# Palm-sized caged toy quadcopter

**Who and why**
- First-time pilots from 8 years up, flying in living rooms. Parents want a toy that doesn't hurt fingers or furniture.
- Sold by a consumer brand and built under contract: 200,000 a year.

**Ratings on the pack**
- 100 × 100 mm in plan, 35 g ready to fly, 3.7 V. Size and mass may differ by 5%.
- Height at most 50 mm, for the carrying case.

**Flight**
- Lift at least 1.3 times the weight at 3.7 V, for flips and a brisk climb.
- At least 4 minutes of hovering.
- Holds its height by itself. Notices a hand under it or at either side.
- Works with the brand's 2.4 GHz handset at 50 m.

**Safety and abuse**
- An 8.6 mm rod, the size of a small child's finger, must not reach the propellers.
- A blocked propeller stops all four within half a second.
- Survives falls from 1.5 m on to a hard floor.
- EN 71-1 and EN 62115.
- Dry indoor use.

**Ownership**
- A child swaps the battery by hand and can't plug it in the wrong way round.
- The battery takes the brand's charging lead, which ends in a keyed, shrouded two-pole plug with 1.0 mm pins at 2.5 mm pitch.
- A parent can change a propeller with one small screwdriver.

**Look**
- Reads as a little camera aircraft; no camera at this price.
- Dark body with bright accents. The accent colour changes by market.

**Cost**
- Ex-works cost up to US$8, without handset and charger, for a US$25 shelf price.

**Maker**
- A contract toy factory with its own tool room, moulding, printing, sheet-metal and assembly departments. Outside suppliers cover machining, castings, springs, foams, electronics, motors and batteries.

**Design reasoning**

## What 35 g asks of each rotor

Four rotors share 35 g, so each lifts 8.8 g (0.086 N) in the hover. The lift target asks for 11.4 g each at 3.7 V. A fall from 1.5 m brings 0.035 × 9.81 × 1.5 = 0.5 J, which the cages, the feet or the top of the body meet first.

The plan size limits the propellers. Two cages side by side must fit in 105 mm with a body between them, so I take cages of 44.4 mm and propellers of 31.8 mm.

## Three layout choices

| Choice | Taken | Alternative, and why it loses |
|---|---|---|
| Drive | Brushed coreless motors, direct | Brushless motors need six switches each instead of one. The US$8 aim rules them out. |
| Cages | Split at mid-height; lower halves belong to the frame, upper halves to the shell | Four clip-on cages make a propeller change quicker, but add four mouldings and their joints. |
| Battery | On edge in a hump, lifted out upward | Flat under the belly, an 8.5 mm cell with 1 mm walls takes 10.5 of the 10.8 mm above the ground, and covers the downward sensor. |

The rotors stand 59 mm apart across and 53 mm lengthwise. At 53 mm both ways, the rear corners of the battery's guide would have only 0.2 mm to the shell's wall beside the cages. At 59 mm they have 3 mm. The price is a width of 2 × (29.5 + 22.2) = 103.4 mm.

## Fingers and cages

- In the top grille, six spokes and three rings leave openings that pass a circle of about 7.4 mm at most.
- The side gaps are under 7 mm high, so the 8.6 mm rod stays out there too.
- The grille's lowest ribs are about 8.5 mm above the blades. These ribs stiffen the bars against a pressing finger.
- Underneath, only struts and one middle ring cross the fast wash. Struts alone would leave openings that pass a circle of about 12.7 mm, so the rod would get in from below and a child's finger could be hurt. The ring cuts the openings to about 7.6 mm. It is only 0.8 mm wide, to spare the wash, but still costs some lift, which the estimates below leave out unless they name it. At the 36.75 g that stronger cages may bring, a rotor needs 1.3 × 36.75 / 4 = 11.9 g of its 12.8 g, so the ring may take 6%. The thrust stand must show that it takes no more.

Each cage top has two screw posts inside its band. They hold the outer rim, but their inner faces are 18.0 mm from the axis, against 21.3 mm for the band. The blade tips clear them by 2.1 mm.

## Motor and propeller

The four axes are alike apart from their sense of turning. The motor is 6 × 15 mm, with 19,000 rpm per volt, which means 0.50 mN·m per amp.

| Per rotor | Lift | Speed | Shaft torque | Current |
|---|---|---|---|---|
| Hover | 8.8 g | 36,000 rpm | 0.32 mN·m | 0.7 A |
| Full throttle, 3.7 V | 12.8 g | 43,500 rpm | 0.47 mN·m | 1.0 A |

These are estimates for a thrust stand to confirm. The motor is rated at 0.35 mN·m, with 0.5 at peak, so full throttle is for short bursts. Hovering at 36.75 g with 6% lost in the lower ring would take 0.32 × 9.2 / (8.8 × 0.94) = 0.36 mN·m, also over the rating. Before release the ring's loss or the weight must come down, or a motor with a higher rating be chosen. A full cell would give 15.5 g, and the torque grows with the lift: 0.47 × 15.5 / 12.8 = 0.57 mN·m. That is over the peak, so the firmware holds the motors' mean voltage to what a 3.7 V cell gives them at full throttle: 3.7 V − 4 A × 0.15 V/A = 3.1 V.

The propeller presses straight on to the 0.8 mm shaft. Its lift pulls the motor upward, out of its pod, so a snap-on cap holds the can down. The can stands on a ledge in the pod, and the pod's lower end is the landing foot. The motor's own bronze bush carries the shaft.

## A battery a child can swap

Hovering takes 4 × 0.7 A and about 0.1 A for the electronics. With 80% of a 300 mAh cell, that gives 0.24 / 2.9 h = 5.0 minutes.

The cell sits in a case cemented to a coloured lid. Pinching the lid's two flaps frees the whole pack. Going in, the case slides into a bay with 0.1 mm of play a side. The connector floats by 0.2 mm, so its pins line up without side load. The same keyed connector takes the charging lead. It is rated at 7 A; even without the firmware's limit, full throttle on a full cell would draw only 4 × 1.2 = 4.8 A.

## Electronics between the cages

One 0.8 mm board fills the space between the cages, with an arm into each wing.

- **Hands:** an infrared lamp and receiver look out of each wing tip and the belly. In the wings the board's arm lies between lamp and receiver; in the belly a two-cell rubber boot separates them.
- **Height:** a barometer sits under open-cell foam, out of the wash.
- **Radio:** a 31 mm wire, a quarter wave at 2.4 GHz, stands behind the nose.
- **Blocked propeller:** a stalled motor draws 3.8 A. A shunt per motor reports it, and more than 2 A for 0.2 s stops all four.

Motor leads run from the foot of the pod up its inner side, along a groove in the strut and through a notch into the body. They end in keyed plugs rated at 1.5 A.

## Materials and moulds

At 200,000 a year every shaped plastic piece is moulded. Seen from above, each cage's top and bottom rings lie inside its band, and the moulds' halves shut on cones that lean 3°. Each cage half therefore leaves a straight-pull mould. Only the shell needs a slide, for the recess in its nose.

Frame and shell stay black. All accents are separate pieces, so a market's colour needs no new tool.

| Piece | Material | Process | Why |
|---|---|---|---|
| Frame, shell | PP | Injection moulding | Light and tough at 0.8 mm walls |
| Motor caps | PP | Injection moulding | Lugs bend about 4% when fitted |
| Propellers | PA6 | Injection moulding | Strong at 0.65 mm blades |
| Battery lid, case | ABS | Injection moulding | Can be cemented; clean colour |
| Bezel, dummy lens | ABS | Injection moulding | Gloss; bezel can be heat-staked |
| Battery bay | PP | Injection moulding | Thin and tough |
| Lamp shrouds, eye boot | TPE | Injection moulding | Opaque and soft |
| Cell pad, barometer foam | Foam | Die cutting | Flat shapes |
| Flight board | FR4 | Etched and reflowed | Stiff at 0.8 mm |

Motors, cell, connectors, switch, light pipes, lamps, receivers, antenna wire and screws are bought.

## Assembly and service

1. Press the light pipes and motors into the frame; snap on the caps.
2. Lay in the leads and the eye boot. Two screws hold both board and battery bay. Plug in the motors.
3. Run the motors to check their sense, then press on the propellers. One raised dot marks the clockwise kind and its place on the frame, two dots the other.
4. Stake the bezel into the shell and glue in the lens.
5. Set the shell on the frame and drive twelve screws from below.
6. Drop in the battery.

A propeller change means taking out all twelve screws.

## Check against the brief

| Target | Verdict |
|---|---|
| 100 × 100 mm, within 5% | Met: 103.4 × 97.4 mm |
| Height 50 mm | Met: 42.3 mm |
| 35 g, within 5% | To be tested: estimated 35.5 g, which leaves 36.75 − 35.5 = 1.25 g for stronger cages |
| 3.7 V | Met: one lithium-polymer cell |
| Lift 1.3 times weight | To be tested: 4 × 12.8 / 35.5 = 1.44, before the loss in the lower middle rings and the weight of stronger cages |
| Hover 4 minutes | To be tested: 5.0 calculated, before the same loss and added weight |
| Height hold, hand sensing, 50 m radio | To be tested |
| 8.6 mm rod | Met without force: openings pass about 7.4 mm above and 7.6 mm below, and the side gaps are under 7 mm. Not shown for a pressed rod, as a cage yields from about 2.5 N; the stronger cages must keep it off the blades |
| Blocked propeller | To be tested: set to 0.2 s, needs firmware |
| 1.5 m fall | Missed with these cages, by the sum below |
| EN 71-1, EN 62115 | To be tested; cages that crack in a fall are a risk |
| Dry indoor use | Met: open motors and vents need no seals |
| Battery swap and charging lead | Keying met by two bevelled corners; the socket suits the charging plug's 1.0 mm pins at 2.5 mm pitch, but its keyed nose must be matched to the brand's drawing; a child's pinch and pull to be tested |
| Propeller change | To be tested: one screwdriver does the twelve screws, slowly, but pulling off the pressed-on hub loads the motor and its cap |
| Camera look, accent colours | Met: dummy lens, separate coloured pieces |
| 200,000 a year | Not costed: moulded pieces suit it, tool numbers are open |
| US$8 | Not costed; brushed direct drive, one-piece shell and cage tops, and the dummy lens serve it, but parts, tools and assembly must be added up before release |

The fall is the weakest point. A cage is estimated to give 1.3 mm per newton and to stay elastic to about 2.5 N. That stores 0.5 × 2.5 N × 3.3 mm = 4 mJ of the 0.5 J, so survival depends on PP yielding without cracking. At 2.5 N the rest would take 0.5 J / 2.5 N = 0.2 m of yielding, far more than a cage has to give. Before release the cages must therefore be made stronger. Their bars, posts and joints have to be worked out anew, until moulded samples dropped on every side neither crack nor stay bent into the blades; the added plastic counts against the weight and the lift. The model doesn't have these stronger cages.

design.py (build123d, millimetres) builds the pieces and their assembly, and ends with product, the parts list, where each made piece names the folder of its shop programs. Its other words: bodies: what moves as one, the first standing still; joins: how the copies of a body hold; joints: a tree, each at 0 in the pose drawn; holds_by: the pair that keeps a setting, or hand, or load; stops: copies that meet at the end of a range; cables: drawn only; order: each copy with the way it comes from, and how far; show: about six seconds of the product at work; yearly: how many are made in a year; spec: the ratings, loads, sizes and flows of such a product; drives: what moves each axis; balances: it walks, flies, swims or balances. Part 1 of 2:

FILE: design.py
"""Mini caged toy quadcopter. The nose points to -y, the left side to +x, and the four motor pods stand on z = 0."""

from functools import cache
from itertools import accumulate
from math import atan2, cos, degrees, hypot, radians, sin, tan, tau

from build123d import *


# Rotors. In a rotor's own frame +x points away from the middle of the body.
ROTOR_X, ROTOR_Y = 29.5, 26.5
CORNERS = {"front left": (1, -1), "front right": (-1, -1), "rear right": (-1, 1), "rear left": (1, 1)}
CLOCKWISE = ("front left", "rear right")
BLADE_ANGLE = 15

# Walls and screws
WALL, THIN_WALL, DRAFT = 1.0, 0.8, 0.7  # ABS, PP, degrees
SHUT_OFF = 3.5  # degrees: the lean of an edge along which the halves of a mould shut on each other
SEAM_Z = 18.4  # where the shell, with its four cage tops, meets the frame
SCREW_D, SCREW_L, BOARD_SCREW_L, HEAD_D, HEAD_H = 1.4, 5.0, 6.0, 2.7, 1.15  # thread-forming screws
PILOT_D, PILOT_DEPTH, SCREW_HOLE_D, COUNTERBORE_D, SCREW_SEAT = 1.1, 6.4, 1.6, 2.9, 1.0
LATCH_PLAY = 0.25  # between a barb and its ledge
DOT_D, DOT_H, DOT_PITCH = 0.8, 0.25, 1.5  # one dot under a clockwise propeller and beside its arm, two for an anticlockwise one

# Cage top, moulded in one with the shell
SPOKES, SPOKE_W, BAR_H, BAR_FILLET = 6, 1.1, 0.8, 0.6
CENTRE_RING_R, MIDDLE_RING_R, RING_W = 3.7, 12.75, 1.0
GRILLE_Z, KNEE_R = 30.1, 15.7
TOP_RING_R, TOP_RING_Z, OUTER_RING_W = 20.85, 27.1, 0.85
BAND_R, BAND_INNER_R, BAND_H = 22.2, 21.3, 2.5
UPRIGHT_ANGLES, UPRIGHT_W, UPRIGHT_R = (0, 120, 240), 1.5, 20.6
POST_ANGLES, POST_R, POST_D, POST_Z, POST_RIB_W = (60, 300), 19.5, 2.9, 15.0, 1.9
LEG_W, LEG_R, LEG_Z = 1.3, 22.1, 24.3
KEEL_W, KEEL_H, RING_KEEL_H, POST_KEEL_H, POST_KEEL_R = 0.6, 0.45, 0.6, 1.3, 10  # ribs under the spokes and the centre ring

# Cage bottom and motor pod
FLOOR_Z = 10.8  # underside of the bottom rings and of the belly
LOW_RING_R, SIDE_R = 20.85, 21.25  # the body's hollow sides run from the one, at the floor, to the other, at the seam
STRUT_W, STRUT_H, STRUT_Z = 1.0, 1.1, 7.9
ARM_W, ARM_H, GROOVE_W = 3.1, 2.3, 1.5
NUB_R, NUB_L, NUB_H = 14.4, 1.0, 0.8  # on both walls of the groove, to keep the leads in
BOSS_D, BOSS_RIB_W = 4.4, 3.3
MOTOR_D, MOTOR_L, MOTOR_Z, SHAFT_D, SHAFT_L = 6.0, 15.0, 0.9, 0.8, 5.0  # coreless motor 6 x 15
SLEEVE_D, COLLAR_D, COLLAR_Z, SLOT_W = 7.4, 8.0, 12.0, 2.2
EAR_W, EAR_R, BULGE_R, LEAD_R = 3.9, 5.4, 5.0, 3.6
CAP_D, CAP_T, CAP_HOLE_D, CAP_PLAY = 7.5, 0.72, 4.0, 0.2
LUG_W, LUG_R, LUG_T = 2.0, 4.25, 0.8
LUG_BARB, LEDGE_Z = 0.4, 9.0  # inside the ears

# Propeller: a blade's rows are radius, width and thickness
HUB_D, HUB_Z, HUB_H, DIMPLE_D, DIMPLE_DEPTH, BLADE_UP, BLADE_PITCH = 3.3, 16.3, 6.0, 1.0, 0.1, 2.4, 21.0
BORE_D, BORE_FLATS_D = 0.86, 0.72  # three flats in the bore crush on the shaft
BLADE_CAMBER, BLADE_EDGE = 0.06, 0.22  # the arch of a blade's section as a share of its width, and its edges' thickness
BLADE_T = 0.65
BLADE_SECTION = [(0.7, 0.9), (0.2, 1), (-0.3, 1), (-0.7, 0.85)]  # between the bevelled edges: place across the blade, and share of the thickness
BLADE = [(1.0, 2.0, 1.0), (2.6, 2.9, 0.9), (4.4, 4.4, 0.8), *((radius, width, BLADE_T) for radius, width in [(6.4, 5.6), (8.6, 6.1), (10.8, 6.1), (12.8, 5.8), (14.1, 5.4), (15.0, 4.6), (15.6, 3.3), (15.9, 1.5)])]

# Shell: at each y, the left half of its section as (x, z) from the crown to the wing tip
HUMP = {
    -24: [(0, 41.3), (2.4, 40.9), (4.5, 39.2), (5.4, 35.9), (5.8, 31.2), (6.4, 27.2), (8.6, 24.4), (13.0, 23.2), (21, 22.8), (32, 22.6)],
    -18: [(0, 41.3), (2.7, 40.9), (5.1, 39.4), (6.2, 36.0), (6.7, 31.4), (7.5, 27.5), (9.6, 25.0), (13.7, 23.9), (21, 23.3), (32, 22.9)],
    -12: [(0, 41.0), (3.2, 40.7), (6.1, 39.4), (7.5, 36.2), (8.3, 31.7), (9.4, 28.1), (11.6, 25.9), (15.2, 25.0), (22, 24.0), (32, 23.2)],
    -6: [(0, 40.3), (3.4, 40.0), (6.6, 38.8), (8.3, 35.8), (9.4, 31.7), (10.6, 28.5), (12.8, 26.6), (16.3, 25.6), (23, 24.3), (32, 23.4)],
    0: [(0, 39.3), (3.5, 39.0), (6.7, 37.8), (8.5, 35.0), (9.7, 31.1), (10.9, 28.1), (13.2, 26.4), (16.6, 25.5), (23, 24.3), (32, 23.4)],
    6: [(0, 37.9), (3.5, 37.6), (6.7, 36.5), (8.4, 33.9), (9.6, 30.2), (10.8, 27.4), (13.1, 26.0), (16.5, 25.2), (23, 24.0), (32, 23.2)],
    12: [(0, 35.9), (3.4, 35.6), (6.5, 34.6), (8.2, 32.3), (9.4, 29.1), (10.6, 26.5), (12.9, 25.1), (16.2, 24.4), (23, 23.5), (32, 22.8)],
    18: [(0, 33.0), (3.2, 32.7), (6.1, 31.8), (7.8, 29.8), (9.0, 27.3), (10.3, 25.2), (12.5, 23.9), (15.8, 23.3), (23, 22.7), (32, 22.2)],
    24: [(0, 28.6), (3.0, 28.3), (5.7, 27.5), (7.5, 26.1), (8.8, 24.5), (10.1, 23.2), (12.1, 22.4), (15.4, 22.0), (23, 21.7), (32, 21.4)],
    30: [(0, 22.0), (2.9, 21.8), (5.4, 21.5), (7.2, 21.1), (8.6, 20.8), (9.9, 20.6), (11.8, 20.5), (15.0, 20.4), (23, 20.4), (32, 20.4)],
}
NOSE_TILT, BEZEL_Y, BEZEL_Z, NOSE_FILLET = 9, -20.2, 32.7, 0.6  # the flat face of the nose, and the middle of the bezel on it
NOSE_Y, NOSE_R, TAIL_Y, TAIL_R, TAIL_TILT, CHIN_SETBACK = -23.1, 36, 27.9, 26, 7, 3.5
NOSE_LIP = [(17.0, NOSE_Y, 1.4), (19.3, NOSE_Y, 1.4), (21.2, -22.7, 1.2), (23.0, -22.0, 0.65)]  # z, y in the middle, setback 10 to the side
WING_X, WING_FILLET, WING_RIB_H = 28.9, 0.4, 0.7
FIN = [(17.0, 32.0, 5.4, 7.0, 28.0), (19.5, 32.5, 3.6, 6.9, 27.0), (22.0, 32.3, 1.9, 6.8, 25.2), (24.5, 32.4, 0.9, 6.9, 23.0), (28.5, 32.9, 0.4, 7.4, 19.5)]  # y, crest z and half width, foot half width and z
VENTS, VENT_W = [(20.0, 17.1, 4.9), (23.0, 20.7, 3.8), (26.0, 24.3, 2.8)], 1.0  # x of the point, x and y of the ends
BEZEL_W, BEZEL_H, BEZEL_T, BEZEL_SEAT = 9.9, 15.6, 1.6, 1.6
LENS_UP, LENS_D, LENS_Z, LENS_BACK_D, DOME_D, LENS_HOLE_D = 1.65, 8.2, 1.1, 7.0, 3.8, 7.0
BEZEL_PEGS, PEG_D, STAKE_D, STAKE_H = [(-1.5, -4.9), (1.5, -4.9)], 1.4, 2.5, 0.5  # their ends are heat-staked behind the nose
GATE_Y, GATE_Z, GATE_POCKET_D, GATE_ROOM = -15.7, 40.7, 3.0, 0.8  # a pocket under the lid's tongue takes the gate's vestige: its floor, its mouth and the room over it
SHELL_SCREWS, SHELL_BOSS_D, BELLY_BOSS_D = [(sx * 13.5, sy * 5.8) for sx, sy in CORNERS.values()], 2.9, 4.6

# Battery: its coloured lid is the top cover, and the lid's two flaps are its latches
LID_T, LID_GAP, LID_X, LID_FRONT, LID_BACK = 0.95, 0.03, 6.95, -15.4, 17.7
TONGUE_R, TONGUE_Y = 2.6, -15.4
FLAP_X, FLAP_Z, FLAP_ROOT_Y, FLAP_END_Y = 11.1, 24.75, 7.5, 6.55
SCOOP, SCOOP_W, SCOOP_TILT = [(9.6, 38.0), (9.75, 32.7), (11.6, 30.0), (11.6, 38.0)], 10.0, -9
PANEL, PANEL_DEPTH = [(2.4, -11.5), (3.7, 10.3)], 0.4
GRIP_RIBS, GRIP_FIRST_Y, GRIP_PITCH = 7, -9.4, 2.6
HOOK_W, HOOK_ROOT_Z, CATCH_Z, HOOK_BARB, WELL_PLAY, STOP_X = 7.0, 33.0, 25.0, 0.9, 0.2, 8.9
ROOT_FILLET, RIB_FILLET = 0.45, 0.25  # under the cover: inside the skirt and where the flaps bend; at its ribs and under its rim
BARB_RAKE, BARB_GAP = 20, 0.1  # barb and ledge hook behind each other, so that a pull draws them together
CASE_X, CASE_FRONT, CASE_BACK, CASE_Z, CASE_TOP, CASE_WALL, CASE_LEAD_IN, CASE_KEY_W, CASE_KEY_H = 5.95, -14.7, 17.0, 16.8, 30.5, 1.05, 0.8, 4.0, 1.2
CELL_T, CELL_L, CELL_H, CELL_Y = 8.5, 22.0, 18.0, -2.1  # pouch cell 851822; its pocket is 0.8 longer than the whole pack, and lets it swell by 10%
PROTECTION_T, PROTECTION_L, PROTECTION_H = 5.0, 2.0, 15.0  # the taped protection circuit on the cell's tab end
PAD_W, PAD_L, PAD_T, PAD_Y, PAD_SQUEEZE = 7.0, 9.0, 2.0, -5.5, 0.6
POWER_Y, POWER_PITCH, POWER_PIN_D, POWER_W, POWER_T, POWER_KEY = 14.4, 2.5, 1.0, 5.7, 2.3, 0.9  # the socket's nose: two bevelled corners let it enter a plug one way round only
POWER_WALL, POWER_PLUG_H, POWER_DEPTH, POWER_NOSE_L, POWER_HEAD_W, POWER_HEAD_H = 0.55, 5.2, 3.0, 4.2, 7.4, 2.0
POWER_PLAY, BAY_PLAY = 0.2, 0.1  # the socket floats in the case by more than the case can move in its bay
BAY_Z, BAY_TOP, BAY_EAR_H, BAY_FEET = 15.9, 23.6, 1.0, [(-4.8, -14.0), (4.8, 16.4)]

# Belly, board and infrared eyes
BELLY_X, WINDOW_X, NOTCH_W, NOTCH_Z = 16.2, 25.0, 3.1, 14.8
BOARD_Z, BOARD_T, BOARD_X, BOARD_FRONT, BOARD_BACK, BOARD_R = 14.0, 0.8, 10.6, -20.0, 24.4, 22.9
BOARD_ARM_W, PADDLE_W, PADDLE_X, PADDLE_END = 5.8, 8.4, 19.6, 27.9  # an arm of the board runs to each wing's tip, and screens the receiver under it from the lamp over it
BOARD_SCREWS, BOARD_RESTS, BOARD_POST_D = [(5.2, -17.4), (-4.5, 20.0)], [(sx * 9.8, sy * 9.8) for sx, sy in CORNERS.values()], 3.0
SOCKET_X, SOCKET_Y, LEAD_PITCH, LEAD_D = 8.3, 6.5, 1.25, 0.6
SOCKET_W, SOCKET_L, SOCKET_H, SOCKET_OFFSET, PLUG_DEPTH, PLUG_HEAD = 3.2, 4.25, 4.2, 0.45, 3.0, 1.0  # PicoBlade 1.25 mm, two poles
SWITCH_Y, SWITCH_L, SWITCH_W, SWITCH_H, SWITCH_PEGS, KNOB_W, KNOB_H, KNOB_TRAVEL = -4.4, 6.7, 2.6, 1.4, 3.0, 1.3, 2.5, 1.5  # SSSS8 family
DISH_L, DISH_W, DISH_DEPTH, DISH_FLARE = 13.0, 9.0, 1.2, 55  # room for a fingertip round the knob, which stands 1.9 out of the dish's floor
STATUS_LIGHTS, PIPE_D, PIPE_L, PIPE_HEAD_D, PIPE_HEAD_H = [(0, -17.0), (0, 21.6)], 2.8, 2.0, 3.6, 1.4  # the pipes' domes are the lowest of the belly
BELLY_LAMP, BELLY_RECEIVER, BOOT_HOLE_D, BOOT_WALL, BOOT_FLANGE, BOOT_SQUEEZE = (0, 9.7), (0, 4.6), 3.8, 0.7, 0.5, 0.3
RECEIVER_W, RECEIVER_H, RECEIVER_T, RECEIVER_LENS, WING_RECEIVER_X = 6.8, 3.0, 2.2, 1.0, 24.5  # Heimdall package, which is soldered on its back or on its side
BAROMETER, FOAM_W, FOAM_T, ANTENNA = (2.6, 20.6), 5.0, 3.0, (-4.6, -18.4)
SHROUD_D, SHROUD_L, SHROUD_NECK, SHROUD_HOOD, FLANGE_D, FLANGE_T = 6.2, 5.0, 1.35, 1.6, 6.9, 0.8
LAMP_D, LAMP_RIM_D, LAMP_RIM_T, LAMP_L, LAMP_BEND, LAMP_PITCH = 3.0, 3.8, 1.0, 5.2, 1.3, 2.54  # 3 mm round package (T-1)

UP = (Align.CENTER, Align.CENTER, Align.MIN)
DOWN = (Align.CENTER, Align.CENTER, Align.MAX)
ROTOR_PLACES = {name: Location((sx * ROTOR_X, sy * ROTOR_Y, 0), (0, 0, degrees(atan2(sy * ROTOR_Y, sx * ROTOR_X)))) for name, (sx, sy) in CORNERS.items()}
NOSE_FACE = Plane((0, BEZEL_Y, BEZEL_Z), x_dir=(1, 0, 0), z_dir=(0, -cos(radians(NOSE_TILT)), sin(radians(NOSE_TILT))))
BEZEL_PLANE = NOSE_FACE.offset(-BEZEL_SEAT)
MOTOR_TOP, BOARD_TOP, FLOOR_TOP, CELL_Z = MOTOR_Z + MOTOR_L, BOARD_Z + BOARD_T, FLOOR_Z + THIN_WALL, CASE_Z + CASE_WALL
WINDOW_Z, POWER_Z = BOARD_Z - THIN_WALL, BOARD_TOP + POWER_PLUG_H - POWER_DEPTH  # underside of the wings' floors; tip of the socket's nose
SOCKETS = {name: (sx * SOCKET_X, sy * SOCKET_Y) for name, (sx, sy) in CORNERS.items()}
WING_EYE_X = WING_X + 0.3  # mouths of the shrouds in the wing tips
WING_LAMP_X = WING_EYE_X - SHROUD_L - LAMP_RIM_T


def turned(*profile, arc=360):
    """A solid of revolution about z, from corners (r, z)."""
    with BuildPart() as solid:
        with BuildSketch(Plane.XZ):
            Polygon(*profile, align=None)
        revolve(axis=Axis.Z, revolution_arc=arc)
    return solid.part


def pin(d, z0, z1, draft=DRAFT):
    """A round pin or boss of diameter d at z0, which narrows toward z1."""
    return turned((0, z0), (d / 2, z0), (d / 2 - abs(z1 - z0) * tan(radians(draft)), z1), (0, z1))


def rib(x0, x1, y0, y1, z0, z1, draft=DRAFT, corner=0.0):
    """A block of the given plan at z0, which narrows toward z1."""
    with BuildPart() as solid:
        with BuildSketch() as plan:
            Rectangle(abs(x1 - x0), abs(y1 - y0))
            if corner:
                fillet(plan.vertices(), corner)
        extrude(amount=abs(z1 - z0), taper=draft)
    return Location(((x0 + x1) / 2, (y0 + y1) / 2, z0), (0 if z1 > z0 else 180, 0, 0)) * solid.part


def slab(width, *profile):
    """A profile of corners (x, z), drawn out along y to both sides."""
    with BuildPart() as solid:
        with BuildSketch(Plane.XZ):
            Polygon(*profile, align=None)
        extrude(amount=width / 2, both=True)
    return solid.part


def both_sides(half):
    """An outline that is symmetric about x = 0, from its corners on the +x side."""
    return [*half, *((-x, y) for x, y in reversed(half) if x)]


def pilot_hole(mouth, end):
    """The cored hole for a thread-forming screw, with its lead-in."""
    way = 1 if end > mouth else -1
    return turned((0, mouth), (PILOT_D / 2 + 0.15, mouth), (PILOT_D / 2 + 0.02, mouth + way * 0.3), (PILOT_D / 2 + 0.02 - abs(end - mouth) * tan(radians(DRAFT)), end), (0, end))


def screw_well(top):
    """A counterbore from below, and the clearance hole through the seat that ends at top."""
    seat = top - SCREW_SEAT
    return turned((0, STRUT_Z), (COUNTERBORE_D / 2 + (seat - STRUT_Z) * tan(radians(DRAFT)), STRUT_Z), (COUNTERBORE_D / 2, seat), (SCREW_HOLE_D / 2 + 0.05, seat), (SCREW_HOLE_D / 2, top), (0, top))


def dots(clockwise):
    """The dots that match a propeller to its motor. They hang under z = 0, in a row along x."""
    with BuildPart() as row:
        with GridLocations(DOT_PITCH, 0, 1 if clockwise else 2, 1):
            add(turned((0, -DOT_H), (DOT_D / 2 - 0.15, -DOT_H), (DOT_D / 2, 0.2), (0, 0.2)))
    return row.part


# ---------------------------------------------------------------- cage top


def top_cone(z):
    """Radius of the cone that is the top ring's outside and the band's inside; the mould's halves shut on it."""
    return BAND_INNER_R + (TOP_RING_R - BAND_INNER_R) * (z - SEAM_Z) / (TOP_RING_Z - SEAM_Z)


def dome(drop=0.0):
    """The grille's upper face as (r, z), or the same face lower by drop."""
    return [(0, GRILLE_Z - drop), (KNEE_R - drop / 4, GRILLE_Z - drop), (top_cone(TOP_RING_Z - 1.15 * drop), TOP_RING_Z - 1.15 * drop)]


def keel_section(width, z, depth):
    """A rib that hangs by depth under a bar whose underside lies at z, and narrows to its crest."""
    return both_sides([(width / 2 - 0.03, z + 0.3), (width / 2 - 0.03, z), (KEEL_W / 2, z - depth)])


def spoke_keel(outer_depth):
    """It keeps a finger from pressing the grille on to the blades."""
    _, (knee, high), (rim, low) = dome(BAR_H)
    with BuildPart() as keel:
        for r, z, depth in ((CENTRE_RING_R, high, KEEL_H), (POST_KEEL_R, high, KEEL_H), (knee, high, outer_depth), (rim - 0.15, low + 0.1, outer_depth)):
            with BuildSketch(Plane.YZ.offset(r)):
                Polygon(*keel_section(SPOKE_W, z, depth), align=None)
        loft(ruled=True)
    return keel.part


@cache
def cage_top():
    band_top = SEAM_Z + BAND_H
    with BuildPart() as drum:  # the band, and the flat ribs that stand on it
        for angle, width in [*((a, UPRIGHT_W) for a in UPRIGHT_ANGLES), *((a, POST_RIB_W) for a in POST_ANGLES)]:
            with BuildSketch(Plane.YZ.rotated((0, 0, angle))) as upright:
                Polygon(*both_sides([(2.5, SEAM_Z), (2.5, band_top), (width / 2 + 0.05, band_top), (width / 2 - 0.07, GRILLE_Z)]), align=None)
                fillet(upright.vertices().filter_by(lambda v: abs(v.X) < 2 and abs(v.Y - band_top) < 0.01), BAR_FILLET)
            extrude(amount=BAND_R + 1)
        add(turned((BAND_R - 3, SEAM_Z), (BAND_R + 1, SEAM_Z), (BAND_R + 1, band_top), (BAND_R - 3, band_top)).rotate(Axis.Z, 180))
        add(turned((BAND_INNER_R, SEAM_Z), (BAND_R, SEAM_Z), (BAND_R - 0.45, TOP_RING_Z - 1), (TOP_RING_R, TOP_RING_Z)).rotate(Axis.Z, 180), mode=Mode.INTERSECT)
    with BuildPart() as posts:  # they hang from the spokes, inside the band
        for angle in (*UPRIGHT_ANGLES, *POST_ANGLES):
            with PolarLocations(UPRIGHT_R, 1, angle):
                add(pin(UPRIGHT_W + 0.25 if angle in UPRIGHT_ANGLES else POST_RIB_W + 0.6, GRILLE_Z, SEAM_Z))
        for angle in POST_ANGLES:
            with PolarLocations(POST_R, 1, angle):
                add(turned((0, POST_Z), (POST_D / 2 - 0.4, POST_Z), (POST_D / 2, POST_Z + 0.4), (POST_D / 2 + 0.15, GRILLE_Z), (0, GRILLE_Z)))
                add(pilot_hole(POST_Z, POST_Z + PILOT_DEPTH), mode=Mode.SUBTRACT)
        add(turned(*dome(), (top_cone(0), 0), (0, 0)), mode=Mode.INTERSECT)
    with BuildPart() as top:
        add(turned(*dome(), *reversed(dome(BAR_H))))
        with BuildSketch() as windows:
            Circle(TOP_RING_R - OUTER_RING_W)
            Circle(MIDDLE_RING_R + RING_W / 2, mode=Mode.SUBTRACT)
            Circle(MIDDLE_RING_R - RING_W / 2)
            Circle(CENTRE_RING_R + RING_W / 2, mode=Mode.SUBTRACT)
            with PolarLocations(0, SPOKES):
                Rectangle(BAND_R, SPOKE_W, align=(Align.MIN, Align.CENTER), mode=Mode.SUBTRACT)
            fillet(windows.vertices(), BAR_FILLET)
            Circle(CENTRE_RING_R - RING_W / 2)
        extrude(amount=GRILLE_Z + 1, mode=Mode.SUBTRACT)
        add(turned(*((CENTRE_RING_R + r, z) for r, z in keel_section(RING_W, GRILLE_Z - BAR_H, RING_KEEL_H))))
        for angle in range(0, 360, 360 // SPOKES):
            add(spoke_keel(POST_KEEL_H if angle in POST_ANGLES else KEEL_H).rotate(Axis.Z, angle))
        add(posts.part)
        add(drum.part)
        # the leg that grows out of the shell's side
        add(slab(LEG_W, (0.3 - TOP_RING_R, TOP_RING_Z), (0.6 - LEG_R, TOP_RING_Z - 0.3), (0.1 - LEG_R, TOP_RING_Z - 0.9), (-LEG_R, LEG_Z), (-BAND_INNER_R, LEG_Z), (-TOP_RING_R, LEG_Z + 0.5), (0.3 - TOP_RING_R, TOP_RING_Z - 0.6)))
    return top.part


# ---------------------------------------------------------------- frame


def low_cone(z):
    """Radius of the cone that is the bottom ring's outside and the body's hollow side; the mould's halves shut on it."""
    return LOW_RING_R + (SIDE_R - LOW_RING_R) * (z - FLOOR_Z) / (SEAM_Z - FLOOR_Z)


def side_cone(more=0.0, foot=0.0):
    """All inside that cone, grown by more, and at the floor by foot as well."""
    return turned((0, STRUT_Z - 1), (low_cone(STRUT_Z - 1) + more + foot, STRUT_Z - 1), (low_cone(SEAM_Z + 1) + more, SEAM_Z + 1), (0, SEAM_Z + 1))


def strut_line(up, end=None):
    """The underside of the struts as (r, z) from the pod to the bottom ring, raised by up."""
    return [(0, STRUT_Z + up), (KNEE_R, STRUT_Z + up), (LOW_RING_R - OUTER_RING_W - 0.2, FLOOR_Z + up), (end or low_cone(FLOOR_Z + up), FLOOR_Z + up)]


@cache
def pod_slots():
    """The two slots that show the motor's can, and over them the recesses for the cap's barbs: all open downward.
    They reach in to two leaning planes inside the sleeve's wall, on which the mould's halves shut."""
    foot = MOTOR_D / 2 + 0.03
    with BuildPart() as slots:
        for side in (1, -1):
            add(rib(-SLOT_W / 2 - 0.15, SLOT_W / 2 + 0.15, side * (MOTOR_D / 2 - 0.5), side * EAR_R, 0, STRUT_Z))
        add(rib(-SLOT_W / 2 - 0.1, SLOT_W / 2 + 0.1, -LUG_R - LUG_BARB - 0.1, LUG_R + LUG_BARB + 0.1, STRUT_Z - 0.5, LEDGE_Z))
        add(slab(EAR_W, *both_sides([(foot + (z - MOTOR_Z) * tan(radians(SHUT_OFF)), z) for z in (MOTOR_Z, COLLAR_Z)])).rotate(Axis.Z, 90), mode=Mode.SUBTRACT)
    return slots.part


@cache
def pod_bore():
    """The motor's seat, the way of its leads, the slots for the cap's lugs and the inner side of the sleeve's slots: all open upward."""
    r, way_r, groove_z = MOTOR_D / 2, BULGE_R - THIN_WALL, STRUT_Z + THIN_WALL
    with BuildPart() as crush_rib:  # its straight crest grips the can
        for z, crest, width in ((MOTOR_Z, r - 0.04, 0.3), (COLLAR_Z - 2.6, r - 0.04, 0.03), (COLLAR_Z - 0.8, r + 0.16, 0.03)):
            with BuildSketch(Plane.XY.offset(z)):
                Polygon((crest, width / 2), (crest, -width / 2), (crest + 0.3, -width / 2 - 0.3), (crest + 0.3, width / 2 + 0.3), align=None)
        loft(ruled=True)
    with BuildPart() as bore:
        add(turned((0, -1), (r - 1.35, -1), (r - 1.2, MOTOR_Z), (r + 0.02, MOTOR_Z), (r + 0.14, COLLAR_Z - 0.3), (r + 0.35, COLLAR_Z), (0, COLLAR_Z)))
        with PolarLocations(0, 3):
            add(crush_rib.part, mode=Mode.SUBTRACT)
        add(rib(-way_r - 0.1, -2.2, -GROOVE_W / 2 - 0.12, GROOVE_W / 2 + 0.12, COLLAR_Z, MOTOR_Z))
        groove = slab(ARM_W, (-LEAD_R, groove_z - 1.5), (-way_r - 0.9, groove_z), *((-x, z) for x, z in strut_line(THIN_WALL, BAND_R + 1)[1:]), (-BAND_R - 1, SEAM_Z), (-LEAD_R, SEAM_Z))
        add(groove & rib(-BAND_R - 2, 0, -GROOVE_W / 2 - 0.08, GROOVE_W / 2 + 0.08, SEAM_Z, STRUT_Z - 1, 0.55))
        add(rib(-SLOT_W / 2 - 0.07, SLOT_W / 2 + 0.07, -LUG_R - 0.09, LUG_R + 0.09, COLLAR_Z, MOTOR_Z) - pod_slots())
    return bore.part


@cache
def cage_bottom():
    with BuildPart() as pod:
        add(turned((0, 0), (SLEEVE_D / 2 - 0.4, 0), (SLEEVE_D / 2, 0.4), (SLEEVE_D / 2 + 0.08, STRUT_Z), (0, STRUT_Z)))
        add(rib(-BULGE_R - 0.1, 0, -ARM_W / 2, ARM_W / 2, STRUT_Z, 0.15, 0.55))
        add(pin(COLLAR_D, STRUT_Z, COLLAR_Z))
        add(rib(-EAR_W / 2, EAR_W / 2, -EAR_R - 0.05, EAR_R + 0.05, STRUT_Z, COLLAR_Z - 0.8, corner=0.6))
    with BuildPart() as outer_ribs:  # they lean out to the band, and flare to meet it
        for angle, width in [*((a, UPRIGHT_W) for a in UPRIGHT_ANGLES), *((a, BOSS_RIB_W) for a in POST_ANGLES)]:
            with BuildSketch(Plane.YZ.rotated((0, 0, angle))) as upright:
                Polygon(*both_sides([(width / 2 - 0.04, FLOOR_Z), (width / 2 + 0.05, SEAM_Z - 0.3), (width / 2 + BAR_FILLET + 0.1, SEAM_Z - 0.3), (width / 2 + BAR_FILLET + 0.1, SEAM_Z)]), align=None)
                fillet(upright.vertices().group_by(Axis.Y)[1].sort_by(Axis.X)[1:3], BAR_FILLET)
            extrude(amount=BAND_R + 1)
        add(turned((POST_R, FLOOR_Z), (LOW_RING_R + 0.5, FLOOR_Z), (LOW_RING_R + 0.85, FLOOR_Z + 0.4), (BAND_R - 0.03, SEAM_Z), (POST_R, SEAM_Z)).rotate(Axis.Z, 180), mode=Mode.INTERSECT)
        add(side_cone(), mode=Mode.SUBTRACT)
    with BuildPart() as bottom:
        add(turned((LOW_RING_R - OUTER_RING_W, FLOOR_Z), (BAND_R, FLOOR_Z), (BAND_R, FLOOR_Z + OUTER_RING_W), (LOW_RING_R - OUTER_RING_W, FLOOR_Z + OUTER_RING_W)))
        add(slab(ARM_W, *strut_line(0, BAND_R), *reversed(strut_line(ARM_H, BAND_R))).rotate(Axis.Z, 180))
        add(rib(-NUB_R - NUB_L / 2, NUB_L / 2 - NUB_R, -ARM_W / 2, ARM_W / 2, STRUT_Z + ARM_H, STRUT_Z + ARM_H + NUB_H))
        for angle in UPRIGHT_ANGLES:
            add(slab(STRUT_W, *strut_line(0, BAND_R), *reversed(strut_line(STRUT_H, BAND_R))).rotate(Axis.Z, angle))
            with PolarLocations(UPRIGHT_R + 0.1, 1, angle):
                add(pin(UPRIGHT_W + 0.2, FLOOR_Z, SEAM_Z))
        for angle in POST_ANGLES:
            add(slab(STRUT_W, *strut_line(0)[:3], (POST_R, FLOOR_Z + 0.5), (POST_R - BOSS_D / 2 + 0.3, FLOOR_Z + 0.5), *reversed(strut_line(STRUT_H)[:2])).rotate(Axis.Z, angle))
            with PolarLocations(POST_R, 1, angle):
                add(pin(BOSS_D + 0.1, FLOOR_Z, POST_Z + 0.4))
        ring_in, ring_out = MIDDLE_RING_R - THIN_WALL / 2, MIDDLE_RING_R + THIN_WALL / 2  # the middle ring keeps fingers out from below
        add(turned((ring_in, STRUT_Z), (ring_out, STRUT_Z), (ring_out, STRUT_Z + STRUT_H), (ring_in, STRUT_Z + STRUT_H)))
        add(side_cone(), mode=Mode.INTERSECT)
        add(outer_ribs.part)
        add(pod.part)
        add(pod_bore(), mode=Mode.SUBTRACT)
        add(pod_slots(), mode=Mode.SUBTRACT)
        for angle in POST_ANGLES:
            with PolarLocations(POST_R, 1, angle):
                add(screw_well(POST_Z), mode=Mode.SUBTRACT)
                add(pin(POST_D + 0.1, POST_Z + 0.4, POST_Z, 45), mode=Mode.SUBTRACT)  # the nest of the cage top's post
    return bottom.part


def beyond_chin(end_y, radius, less=0.0):
    """All that lies outside the rounded underside of the nose or of the tail, which is a bowl about an upright axis."""
    r, way, low, high = radius - less, 1 if end_y > 0 else -1, FLOOR_Z - 0.6, SEAM_Z + 0.5
    with BuildPart() as outside:
        with BuildSketch(Plane.XZ):
            with BuildLine():
                ThreePointArc((r - CHIN_SETBACK, low), (r - 1.2, FLOOR_Z + 3.2), (r + 0.03, high))
                Polyline((r + 0.03, high), (r + 20, high), (r + 20, low), (r - CHIN_SETBACK, low))
            make_face()
        revolve(axis=Axis.Z, revolution_arc=90)
    return Location((0, end_y - way * radius), (0, 0, way * 90 - 45)) * outside.part


@cache
def belly(less=0.0):
    """The tub between the four cages, with its two wings; with less, the room in it, which is shallower in the wings."""
    with BuildPart() as tub:
        add(rib(less - WING_X, WING_X - less, -33, 33, SEAM_Z, BOARD_Z if less else FLOOR_Z, 0.55))
        if less:
            add(rib(less - BELLY_X, BELLY_X - less, -33, 33, SEAM_Z, FLOOR_Z + less))
        add(beyond_chin(NOSE_Y, NOSE_R, 1.1 * less), mode=Mode.SUBTRACT)
        add(beyond_chin(TAIL_Y, TAIL_R, 1.1 * less), mode=Mode.SUBTRACT)
        with Locations(*ROTOR_PLACES.values()):
            add(side_cone(0.95 * less, 1.05 * less), mode=Mode.SUBTRACT)
    return tub.part


def under_wing():
    """The hollow under the left wing's floor, the windows in its sides, and the opening in which its receiver looks out."""
    with BuildPart() as hollow:
        add(rib(BELLY_X, WING_X - THIN_WALL - 0.1, -20, 20, FLOOR_Z - 1, WINDOW_Z))
        with Locations(*ROTOR_PLACES.values()):
            add(side_cone(THIN_WALL + 0.1), mode=Mode.SUBTRACT)
        add(rib(BELLY_X, WINDOW_X, -20, 20, FLOOR_Z - 1, WINDOW_Z))
        add(rib(PADDLE_X + 0.9, WING_X + 1, -RECEIVER_W / 2 - 0.25, RECEIVER_W / 2 + 0.25, FLOOR_Z - 1, BOARD_Z))
    return hollow.part


def dish(more=0.0):
    """The hollow in the belly round the switch; with more, the wall over it."""
    with BuildPart() as hollow:
        with BuildSketch(Plane.XY.offset(FLOOR_Z)), Locations((0, SWITCH_Y)):
            RectangleRounded(DISH_L + 3.5 * more, DISH_W + 3.5 * more, 3 + 1.75 * more)
        extrude(amount=DISH_DEPTH + more, taper=DISH_FLARE)
    return hollow.part


@cache
def frame_notches():
    """What is sunk into the frame's rim: ways for the leads, and the seats of the wing lamps' shrouds."""
    with BuildPart() as notches:
        with Locations(*ROTOR_PLACES.values()):
            add(rib(-BAND_R - 1, 0.5 - LOW_RING_R, -NOTCH_W / 2 - 0.15, NOTCH_W / 2 + 0.15, SEAM_Z, FLOOR_Z + ARM_H))
            add(rib(-BAND_R - 1, 0.5 - LOW_RING_R, -GROOVE_W / 2, GROOVE_W / 2, FLOOR_Z + ARM_H, FLOOR_TOP, 0))
        add(wing_windows())
    return notches.part


@cache
def make_frame():
    with BuildPart() as frame:
        add(belly())
        add(belly(THIN_WALL), mode=Mode.SUBTRACT)
        with PolarLocations(0, 2):
            add(under_wing(), mode=Mode.SUBTRACT)
        with Locations(*SHELL_SCREWS):
            add(pin(BELLY_BOSS_D + 0.2, FLOOR_Z + 0.4, SEAM_Z))
            add(screw_well(SEAM_Z), mode=Mode.SUBTRACT)
        with Locations(*BOARD_SCREWS):
            add(pin(BOARD_POST_D + 0.1, FLOOR_Z, BOARD_Z))
            add(pilot_hole(BOARD_Z, FLOOR_Z), mode=Mode.SUBTRACT)
        with Locations(*BOARD_RESTS):
            add(pin(1.3, FLOOR_Z + 0.4, BOARD_Z))
        add(dish(THIN_WALL))
        add(dish(), mode=Mode.SUBTRACT)
        with Locations(*STATUS_LIGHTS):  # collars that grip the light pipes
            add(pin(PIPE_D + 1.5, FLOOR_Z + 0.4, FLOOR_Z + PIPE_L - 0.3))
            add(turned((0, FLOOR_Z), (PIPE_D / 2 + 0.15, FLOOR_Z), (PIPE_D / 2 - 0.04, FLOOR_Z + 0.3), (PIPE_D / 2 - 0.04, BOARD_Z), (0, BOARD_Z)), mode=Mode.SUBTRACT)
        with BuildSketch():  # openings for the eyes and the switch
            add(boot_plan(BOOT_WALL + 0.1))
            with Locations((0, SWITCH_Y)):
                RectangleRounded(SWITCH_L + 0.6, SWITCH_W + 0.6, 0.4)
        extrude(amount=BOARD_Z, mode=Mode.SUBTRACT)
        add(frame_notches(), mode=Mode.SUBTRACT)
        for name, place in ROTOR_PLACES.items():
            add(place * Location((-SIDE_R - 2, 0, FLOOR_Z), (0, 0, 90)) * dots(name in CLOCKWISE))
        with Locations(*ROTOR_PLACES.values()):
            add(cage_bottom())
    return frame.part


# ---------------------------------------------------------------- shell


@cache
def hump(offset=0.0):
    """All that lies under the shell's upper face, with that face moved outward by offset."""
    grid = [[Vector(x, y, z) for x, z in [*((-x, z) for x, z in reversed(half[1:])), *half]] for y, half in HUMP.items()]
    steps = list(accumulate(((b - a).length for a, b in zip(grid[3], grid[3][1:])), initial=0))
    sections = []
    for i, row in enumerate(grid):
        curve, points = Edge.make_spline(row, parameters=steps), []
        for j, point in enumerate(row):
            across = curve.tangent_at(point)
            outward = Vector(-across.Z, 0, across.X)
            along = grid[min(i + 1, len(grid) - 1)][j] - grid[max(i - 1, 0)][j]
            points.append(point + outward * offset * hypot(1, along.dot(outward) / along.Y))
        corners = [points[-1], Vector(points[-1].X, points[-1].Y, 0), Vector(points[0].X, points[0].Y, 0), points[0]]
        sections.append(Wire([Edge.make_spline(points, parameters=steps), *(Edge.make_line(a, b) for a, b in zip(corners, corners[1:]))]))
    return Solid.make_loft(sections)


def before_nose(less=0.0):
    """All that lies in front of the nose: a leaning face that sweeps out to a rounded lip."""
    rows = [*NOSE_LIP, *((z, BEZEL_Y + (z - BEZEL_Z) * tan(radians(NOSE_TILT)), 0.1) for z in (25, 27.5, 30.5, 34, 38, 43))]
    with BuildPart() as solid:
        for x in (-13, 0, 13):
            with BuildSketch(Plane.YZ.offset(x)):
                with BuildLine():
                    points = [(y + less + setback * (x / 10) ** 2, z) for z, y, setback in rows]
                    add(Edge.make_spline([Vector(*at) for at in points], parameters=[z for _, z in points]))
                    Polyline(points[-1], (-30, points[-1][1]), (-30, points[0][1]), points[0])
                make_face()
        loft()
    return solid.part


def fin(less=0.0):
    """The fin on the tail: a crest that runs to a point between two hollow flanks."""
    with BuildPart() as solid:
        for y, crest_z, crest, foot, foot_z in FIN:
            top, low = (max(crest - less, 0.35), crest_z - less - 3 * max(less + 0.35 - crest, 0)), (foot - 1.3 * less, foot_z - less)
            with BuildSketch(Plane.XZ.offset(-y)):
                with BuildLine():
                    SagittaArc(top, low, -0.07 * (low[0] - top[0]) - 0.05)
                    Line(low, (-low[0], low[1]))
                    SagittaArc((-low[0], low[1]), (-top[0], top[1]), -0.07 * (low[0] - top[0]) - 0.05)
                    SagittaArc((-top[0], top[1]), top, 0.15)
                make_face()
        loft()
    return solid.part


@cache
def canopy(less=0.0):
    """The outer body of the shell; with less, the room under a wall of that thickness."""
    low, top = SEAM_Z - bool(less), 45
    with BuildPart() as body:
        add(hump(-less))
        add(fin(less))
        add(before_nose(less), mode=Mode.SUBTRACT)
        add(rib(less - WING_X, WING_X - less, -35, 35, low, top, 1), mode=Mode.INTERSECT)
        with Locations((0, TAIL_Y - TAIL_R)):
            add(turned(*((TAIL_R - less - (z - SEAM_Z) * tan(radians(TAIL_TILT)), z) for z in (low - 1, top)), (40, top), (40, low - 1), arc=90).rotate(Axis.Z, 45), mode=Mode.SUBTRACT)
        with Locations(*ROTOR_PLACES.values()):  # the hollow sides continue the bands' insides
            side = [(BAND_INNER_R + less + (z - SEAM_Z) * tan(radians(DRAFT)) if less else top_cone(z), z) for z in (low - 1, top)]
            add(turned((0, low - 1), *side, (0, top)), mode=Mode.SUBTRACT)
        if not less:
            fillet(body.edges().filter_by(lambda edge: edge.center().Z > BEZEL_Z).sort_by(Axis.Y)[0], NOSE_FILLET)
            fillet(body.edges().filter_by(lambda edge: abs(edge.center().X) > WING_X - 1 and abs(edge.center().Y) < 1 and edge.center().Z > SEAM_Z + 1), WING_FILLET)
    return body.part


def flaps(play=0.0):
    """The plan of the lid's two flaps, grown by play and drawn up from the catches."""
    with BuildPart() as solid:
        with BuildSketch(Plane.XY.offset(FLAP_Z - play)) as plan:
            Polygon(*both_sides([(LID_X - 1, -FLAP_ROOT_Y - play), (FLAP_X + play, -FLAP_END_Y - play), (FLAP_X + play, FLAP_END_Y + play), (LID_X - 1, FLAP_ROOT_Y + play)]), align=None)
            fillet(plan.vertices().filter_by(lambda v: abs(v.X) > LID_X), 0.6 + play)
        extrude(amount=19, taper=DRAFT)
    return solid.part


def well():
    """The opening in the hump for the battery, with room for the root of its lid's skirt, and for its flaps to be pinched in."""
    play = 2 * WELL_PLAY
    return rib(-CASE_X - play - 0.1, CASE_X + play + 0.1, CASE_FRONT - play, CASE_BACK + play, CATCH_Z - 0.5, 43, corner=1.7) + flaps(WELL_PLAY)


def gate_pocket(more=0.0):
    """A shallow dish in the well's front rim, hidden by the lid's tongue; with more, the wall under it."""
    return Pos(0, GATE_Y) * pin(GATE_POCKET_D + 2.5 * more, GATE_Z + GATE_ROOM, GATE_Z - more, 30)


def bezel_seat(reach):
    """The oval recess in the nose, with the lens's window and the holes for the bezel's pegs; it runs forward by reach."""
    with BuildPart() as seat:
        with BuildSketch(BEZEL_PLANE):
            with Locations((0, 0.12)):
                Ellipse(BEZEL_W / 2 + 0.13, BEZEL_H / 2 + 0.2)
        extrude(amount=reach, dir=(0, -1, 0))
        with BuildSketch(NOSE_FACE.offset(-0.3)):  # a shallow relief round its lower end
            with Locations((0, -0.65)):
                Ellipse(BEZEL_W / 2 + 0.3, BEZEL_H / 2 + 0.2)
        extrude(amount=reach, dir=(0, -1, 0))
        with BuildSketch(BEZEL_PLANE):
            with Locations((0, LENS_UP)):
                Circle(LENS_HOLE_D / 2)
            with Locations(*[(x, y - 0.1) for x, y in BEZEL_PEGS]):
                Circle(PEG_D / 2 + 0.13)
        extrude(amount=THIN_WALL + 0.3, dir=(0, 1, 0))
    return seat.part


def wing_windows():
    with BuildPart() as windows:
        with GridLocations(2 * WING_X - THIN_WALL, 0, 2, 1), Locations((0, 0, SEAM_Z)):
            Cylinder(SHROUD_D / 2 + 0.03, THIN_WALL + 1, rotation=(0, 90, 0))
    return windows.part


def wing_rib(more=0.0):
    """It runs under the points of the left wing's vents."""
    (x0, z0), (x1, z1) = HUMP[0][-3:-1]
    under = [(x, z0 + (z1 - z0) * (x - x0) / (x1 - x0) - THIN_WALL - WING_RIB_H + more) for x in (VENTS[0][0] - 2, VENTS[-1][0] + 0.8)]
    return slab(THIN_WALL, *under, *((x, z + 3) for x, z in reversed(under)))

@cache
def make_shell():
    """Hump, wings and the four cage tops: the bands and the legs of the top rings run into the body.
    With its two screws in the frame, a cage gives 1.3 mm, at 12 MPa, to 1 N on its outer rim."""
    catch_x = FLAP_X + WELL_PLAY
    with BuildPart() as ledge:  # the battery's barb catches under it; its underside rises away from its lip
        add(rib(catch_x - 0.5, catch_x + WALL + 0.15, -SHELL_SCREWS[-1][1], SHELL_SCREWS[-1][1], 30, CATCH_Z - 0.5))
        add(slab(20, *((catch_x + x, CATCH_Z + x * tan(radians(BARB_RAKE))) for x in (-1, 2)), (catch_x + 2, SEAM_Z), (catch_x - 1, SEAM_Z)), mode=Mode.SUBTRACT)
    with BuildPart() as fittings:  # all that hangs inside
        with BuildSketch(BEZEL_PLANE.offset(-THIN_WALL)):
            with Locations((0, -BEZEL_H / 2 - WALL)):
                Rectangle(24, 24, align=(Align.CENTER, Align.MIN))
        extrude(amount=3)
        with Locations(*SHELL_SCREWS):
            add(pin(SHELL_BOSS_D + 0.25, 28, SEAM_Z))
        with PolarLocations(0, 2):
            add(ledge.part)
            add(wing_rib())
        for side in (1, -1):  # guides for the top of the battery
            add(rib(side * 3.6, side * 4.5, BEZEL_Y + BEZEL_SEAT + 0.3, CASE_FRONT, 42, 32, 0.55))
        add(rib(-3, 3, CASE_BACK, CASE_BACK + 1.3, 34, CATCH_Z, 0.6))
        add(gate_pocket(THIN_WALL))
        add(canopy(THIN_WALL / 2), mode=Mode.INTERSECT)
    with BuildPart() as shell:
        add(canopy())
        with BuildSketch(Plane.XY.offset(SEAM_Z + 3)):
            for point, x, y in VENTS:
                for sx, sy in CORNERS.values():
                    SlotCenterPoint((sx * (point + x) / 2, sy * y / 2), (sx * x, sy * y), VENT_W)
        extrude(amount=8, mode=Mode.SUBTRACT)
        with Locations(*ROTOR_PLACES.values()):
            add(cage_top())
        add(canopy(THIN_WALL), mode=Mode.SUBTRACT)
        add(fittings.part)
        with Locations(*SHELL_SCREWS):
            add(pilot_hole(SEAM_Z, SEAM_Z + PILOT_DEPTH), mode=Mode.SUBTRACT)
        with Locations(*ROTOR_PLACES.values()):  # tongues that locate it in the frame's notches, over the motor leads
            add(rib(-BAND_INNER_R - THIN_WALL + 0.01, -BAND_INNER_R - 0.03, -NOTCH_W / 2, NOTCH_W / 2, SEAM_Z, NOTCH_Z, 0.55))
        add(well(), mode=Mode.SUBTRACT)
        add(gate_pocket(), mode=Mode.SUBTRACT)
        add(bezel_seat(3), mode=Mode.SUBTRACT)
        add(wing_windows(), mode=Mode.SUBTRACT)
    return shell.part


def make_bezel(staked=True):
    """An oval that is dished toward the lens. Its back lies on z = 0. As moulded, its pegs are plain and longer."""
    r, back, plain = PEG_D / 2, -THIN_WALL - 0.02, STAKE_H * (STAKE_D / PEG_D) ** 2
    with BuildPart() as bezel:
        with BuildSketch():
            Ellipse(BEZEL_W / 2, BEZEL_H / 2)
        extrude(amount=BEZEL_T)
        with BuildSketch(Plane.XY.offset(LENS_Z)), Locations((0, LENS_UP)):
            Circle(LENS_D / 2)
        with BuildSketch(Plane.XY.offset(BEZEL_T)):
            Ellipse(BEZEL_W / 2 - 0.35, BEZEL_H / 2 - 0.35)
        loft(mode=Mode.SUBTRACT)
        with Locations((0, LENS_UP)):
            Cone(LENS_BACK_D / 2, LENS_D / 2, LENS_Z, align=UP, mode=Mode.SUBTRACT)
        head = [(r, back), (STAKE_D / 2, back), (STAKE_D / 2, back - STAKE_H), (0, back - STAKE_H)]
        tip = [(r, back - plain + 0.2), (r - 0.2, back - plain - 0.1), (0, back - plain - 0.1)]
        with Locations(*BEZEL_PEGS):
            add(turned((0, 0), (r, 0), *(head if staked else tip)))
    return bezel.part


def make_lens():
    """A dummy: a dished ring round a dome. It lies in the bezel's cone, with its spigot in the shell."""
    spigot = LENS_HOLE_D / 2 - 0.1
    with BuildPart() as lens:
        with BuildSketch(Plane.XZ):
            with BuildLine():
                Polyline((0, -0.7), (spigot - 0.15, -0.7), (spigot, 0), (LENS_BACK_D / 2 - 0.03, 0), (LENS_D / 2 - 0.03, LENS_Z), (LENS_D / 2 - 0.35, LENS_Z), (DOME_D / 2, 0.3))
                TangentArc((0, LENS_Z), (DOME_D / 2, 0.3), tangent=(1, 0))
                Line((0, LENS_Z), (0, -0.7))
            make_face()
        revolve(axis=Axis.Z)
    return lens.part


# ---------------------------------------------------------------- battery


def case_body(less, z0, z1, draft=DRAFT):
    """The battery's plan, smaller by less, from z0 to z1."""
    return rib(less - CASE_X, CASE_X - less, CASE_FRONT + less, CASE_BACK - less, z0, z1, draft, max(1.5 - less, 0.5))


def case_keys(play=0.0):
    """A cross whose four ends are the notches in the case's rim and the keys on the lid that locate it."""
    with BuildPart() as keys:
        with PolarLocations(0, 2, 0, 180):
            add(slab(40, *both_sides([(CASE_KEY_W / 2 - 0.3 - play, CASE_TOP - CASE_KEY_H), (CASE_KEY_W / 2 - play, CASE_TOP)])))
    return keys.part


def under_cover(y0, y1, radius, gap=LID_GAP):
    """From y0 to y1, all that lies under the lid's cover and outside its skirt, whose root is rounded by radius"""
    with BuildPart() as room:
        add(hump(gap))
        add(rib(-FLAP_X - 2, FLAP_X + 2, y0, y1, SEAM_Z, 45, 0), mode=Mode.INTERSECT)
        add(case_body(0, 42, CASE_TOP - CASE_KEY_H + 0.1, 0.55), mode=Mode.SUBTRACT)
        fillet(room.edges(Select.NEW).filter_by(GeomType.BSPLINE).filter_by(lambda edge: edge.center().Z > CASE_TOP + 2), radius)
    return room.part


def socket_fingers():
    """They hang from the lid, and hold the socket down as it is plugged in"""
    return [rib(side * (POWER_HEAD_W / 2 - 1.6), side * POWER_HEAD_W / 2, POWER_Y - 1.0, POWER_Y + 0.4, 42, POWER_Z + POWER_NOSE_L + POWER_HEAD_H + 0.1, 0.55) for side in (1, -1)]


def lid_room():
    """The room inside the lid's skirt, under the panel's backing"""
    x, crest = CASE_X - WALL, CELL_Z + CELL_H + PAD_T - PAD_SQUEEZE
    with BuildPart() as room:
        add(rib(-x, x, CASE_FRONT + WALL, CASE_BACK - WALL, CASE_TOP - CASE_KEY_H, 42, 0.55, corner=0.8))
        add(hump(-0.35), mode=Mode.INTERSECT)
        fillet(room.faces().sort_by(Axis.Z)[-1].edges(), ROOT_FILLET)
        for y in (PAD_Y - 2.5, PAD_Y + 2.5):  # ribs that press on the cell's pad
            add(rib(-CASE_X, CASE_X, y - 0.52, y + 0.52, 42, crest, 0.55), mode=Mode.SUBTRACT)
            fillet(room.edges().filter_by(lambda edge: abs(edge.center().Y - y) < 0.6 and edge.center().Z > crest + 0.1), RIB_FILLET)
        add(socket_fingers(), mode=Mode.SUBTRACT)
        fillet([edge for face in room.faces() if face.center().Z > CASE_TOP for root in face.inner_wires() for edge in root.edges()], RIB_FILLET)
    return room.part


def between_hook_sides(x0, x1, low):
    """A block from x0 to x1 that is as wide as a hook from its root down to low: both narrow toward the barb"""
    half = HOOK_W / 2 + (HOOK_ROOT_Z - CATCH_Z) * tan(radians(SHUT_OFF))
    return rib(x0, x1, -half, half, HOOK_ROOT_Z, low, SHUT_OFF)


@cache
def make_battery_lid():
    barb_top, tip, root, flap_y = CATCH_Z - BARB_GAP, CATCH_Z - 2.3, HOOK_ROOT_Z, FLAP_ROOT_Y - 0.4
    throat = barb_top - HOOK_BARB * tan(radians(BARB_RAKE))
    flap_face = [(FLAP_X - (z - FLAP_Z) * tan(radians(DRAFT)), z) for z in (throat, root)]
    hook = slab(HOOK_W + 2, (0, root), (0, tip), (FLAP_X - 0.2, tip), (FLAP_X + HOOK_BARB, barb_top - 0.55), (FLAP_X + HOOK_BARB, barb_top), *flap_face)
    hook &= rib(FLAP_X - WALL - 0.2, FLAP_X + 2, -HOOK_W, HOOK_W, root, tip) & between_hook_sides(CASE_X, FLAP_X + 2, tip)
    with BuildPart() as panel:  # the sunk panel, with its chevrons left standing
        with BuildSketch(Plane.XY.offset(CASE_TOP)) as outline:
            Polygon(*both_sides(PANEL), align=None)
            fillet(outline.vertices(), 1.3)
            with Locations(*[(0, GRIP_FIRST_Y + k * GRIP_PITCH) for k in range(GRIP_RIBS)]):
                for side in (1, -1):
                    SlotCenterPoint((side * 0.8, 0.7), (side * 1.6, 1.4), 0.9, mode=Mode.SUBTRACT)
        extrude(amount=15)
        add(hump(LID_T - PANEL_DEPTH), mode=Mode.SUBTRACT)
    with BuildPart() as inside:  # the backing of the scoops, the fingers and the hooks
        with PolarLocations(0, 2):
            add(rib(SCOOP[0][0] - 1.7, FLAP_X - WALL / 2, 0.4 - FLAP_END_Y, FLAP_END_Y - 0.4, 43, CATCH_Z))
        add(hump(-0.35), mode=Mode.SUBTRACT)
        add(socket_fingers())
        with PolarLocations(0, 2):
            add(hook)
        add(hump(LID_T / 2), mode=Mode.INTERSECT)
    with BuildPart() as lid:
        with BuildSketch(Plane.XY.offset(FLAP_Z)) as cover:
            Polygon(*both_sides([(LID_X, LID_FRONT), (LID_X, LID_BACK)]), align=None)
            fillet(cover.vertices().group_by(Axis.Y)[0], 3.2)
            fillet(cover.vertices().group_by(Axis.Y)[-1], 1.4)
        extrude(amount=20, taper=DRAFT)
        add(flaps())
        with Locations((0, TONGUE_Y)):
            add(pin(2 * TONGUE_R, FLAP_Z, 45))
        add(hump(LID_T), mode=Mode.INTERSECT)
        fillet(lid.faces().sort_by(SortBy.AREA)[-1].edges(), 0.35)
        add([under_cover(LID_FRONT - 4, -flap_y, RIB_FILLET), under_cover(-flap_y, flap_y, ROOT_FILLET, -LID_GAP), under_cover(flap_y, LID_BACK + 1, RIB_FILLET)], mode=Mode.SUBTRACT)
        add(case_body(-0.5, CASE_TOP, CASE_TOP - CASE_KEY_H) - case_keys(0.12), mode=Mode.SUBTRACT)  # the skirt is cemented to the case's rim
        add(lid_room(), mode=Mode.SUBTRACT)
        with Locations((0, GATE_Y - 0.1)):  # a shallow relief over the shell's gate
            add(pin(GATE_POCKET_D - 1, GATE_Z + 0.3, GATE_Z + GATE_ROOM, 30), mode=Mode.SUBTRACT)
        add(inside.part)
        add(panel.part, mode=Mode.SUBTRACT)
        for side in (1, -1):  # a scoop for finger and thumb in each flap
            add(slab(SCOOP_W, *((side * x, z) for x, z in SCOOP)).rotate(Axis((0, 0, SCOOP[1][1]), (1, 0, 0)), SCOOP_TILT), mode=Mode.SUBTRACT)
    return lid.part


def power_section(more=0.0):
    """The keyed outline of the socket's nose, grown by more."""
    with BuildSketch() as section:
        Rectangle(POWER_W + 2 * more, POWER_T + 2 * more)
        chamfer(section.vertices().group_by(Axis.Y)[0], POWER_KEY + 0.6 * more)
    return section.sketch


def plug_recess():
    """Room for the plug under the case's rear end, and the keyed hole in which the socket's nose floats."""
    x, y = POWER_W / 2 + POWER_WALL + 0.35, POWER_T / 2 + POWER_WALL + 0.35
    with BuildPart() as recess:
        add(rib(-x, x, POWER_Y - y, CASE_BACK + 1, CASE_Z - 1, POWER_Z + POWER_DEPTH + 0.15))
        extrude(Pos(0, POWER_Y, POWER_Z) * power_section(POWER_PLAY), amount=POWER_NOSE_L)
    return recess.part


@cache
def make_battery_case():
    partition, shelf = POWER_Y - POWER_T / 2 - POWER_WALL - 0.35, POWER_Z + POWER_NOSE_L
    with BuildPart() as case:
        add(case_body(0.1, CASE_TOP, CASE_Z, 0.55))
        chamfer(case.edges().group_by(Axis.Z)[0], CASE_LEAD_IN)
        with BuildPart(mode=Mode.SUBTRACT) as pocket:
            add(case_body(CASE_WALL + 0.1, CASE_TOP, CELL_Z, 0.55))
            chamfer(pocket.edges().group_by(Axis.Z)[0], 0.25)
            add(rib(-CASE_X, CASE_X, partition - WALL, CASE_BACK + 1, CASE_Z, shelf, 0.55), mode=Mode.SUBTRACT)  # the socket's head rests on this shelf
            add(rib(-CASE_X, CASE_X, partition - WALL + 0.05, partition + 0.1, shelf, shelf + POWER_HEAD_H + 0.4, 0.55), mode=Mode.SUBTRACT)  # a wall between it and the cell
        add(case_keys(), mode=Mode.SUBTRACT)
        with PolarLocations(0, 2):  # stops, so that the flaps can't be pinched in too far
            for y in (1 - HOOK_W / 2, HOOK_W / 2 - 1):
                add(rib(CASE_X - 0.7, STOP_X, y - 0.6, y + 0.6, CASE_TOP - CASE_KEY_H - 0.1, CATCH_Z + 1.4))
        add(plug_recess(), mode=Mode.SUBTRACT)
    return case.part


@cache
def make_battery_bay():
    """A tray that is screwed down with the board. It guides the battery's foot on to the plug, takes its knocks, and keeps it and fingers off the leads and the board."""
    floor, inside = BAY_Z + THIN_WALL, 0.1 - BAY_PLAY + (CASE_TOP - BAY_TOP) * tan(radians(0.55))
    with BuildPart() as bay:
        add(case_body(inside - THIN_WALL - 0.07, BAY_Z, BAY_TOP, 0.55))
        for x, y in BOARD_SCREWS:  # an ear on a stand-off for each screw
            way = 1 if y > 0 else -1
            add(rib(x - 2, x + 2, y + way * 2, y - way * 4.5, BAY_Z, BAY_Z + BAY_EAR_H, corner=1.9))
            with Locations((x, y)):
                add(pin(BOARD_POST_D + 0.3, BAY_Z, BOARD_TOP))
                add(turned((0, BOARD_TOP), (SCREW_HOLE_D / 2, BOARD_TOP), (SCREW_HOLE_D / 2 + 0.03, BAY_Z + BAY_EAR_H), (0, BAY_Z + BAY_EAR_H)), mode=Mode.SUBTRACT)
        with Locations(*BAY_FEET):
            add(pin(1.2, BAY_Z, BOARD_TOP))
        add(case_body(inside, BAY_TOP, floor, 0.55), mode=Mode.SUBTRACT)
        add(case_body(inside - 0.25, BAY_TOP, BAY_TOP - 0.6, 30), mode=Mode.SUBTRACT)
        extrude(Pos(0, POWER_Y, BAY_Z) * power_section(POWER_WALL + 0.25), amount=THIN_WALL, mode=Mode.SUBTRACT)
    return bay.part


def make_cell():
    with BuildPart() as cell:
        Box(CELL_T, CELL_L, CELL_H, align=UP)
        fillet(cell.edges().filter_by(Axis.Y), 1.5)
        with Locations((0, (CELL_L + PROTECTION_L) / 2, CELL_H / 2)):
            Box(PROTECTION_T, PROTECTION_L, PROTECTION_H)
    return cell.part


def make_cell_pad():
    with BuildPart() as pad:
        with BuildSketch():
            RectangleRounded(PAD_W, PAD_L, 1)
        extrude(amount=PAD_T)
    return pad.part
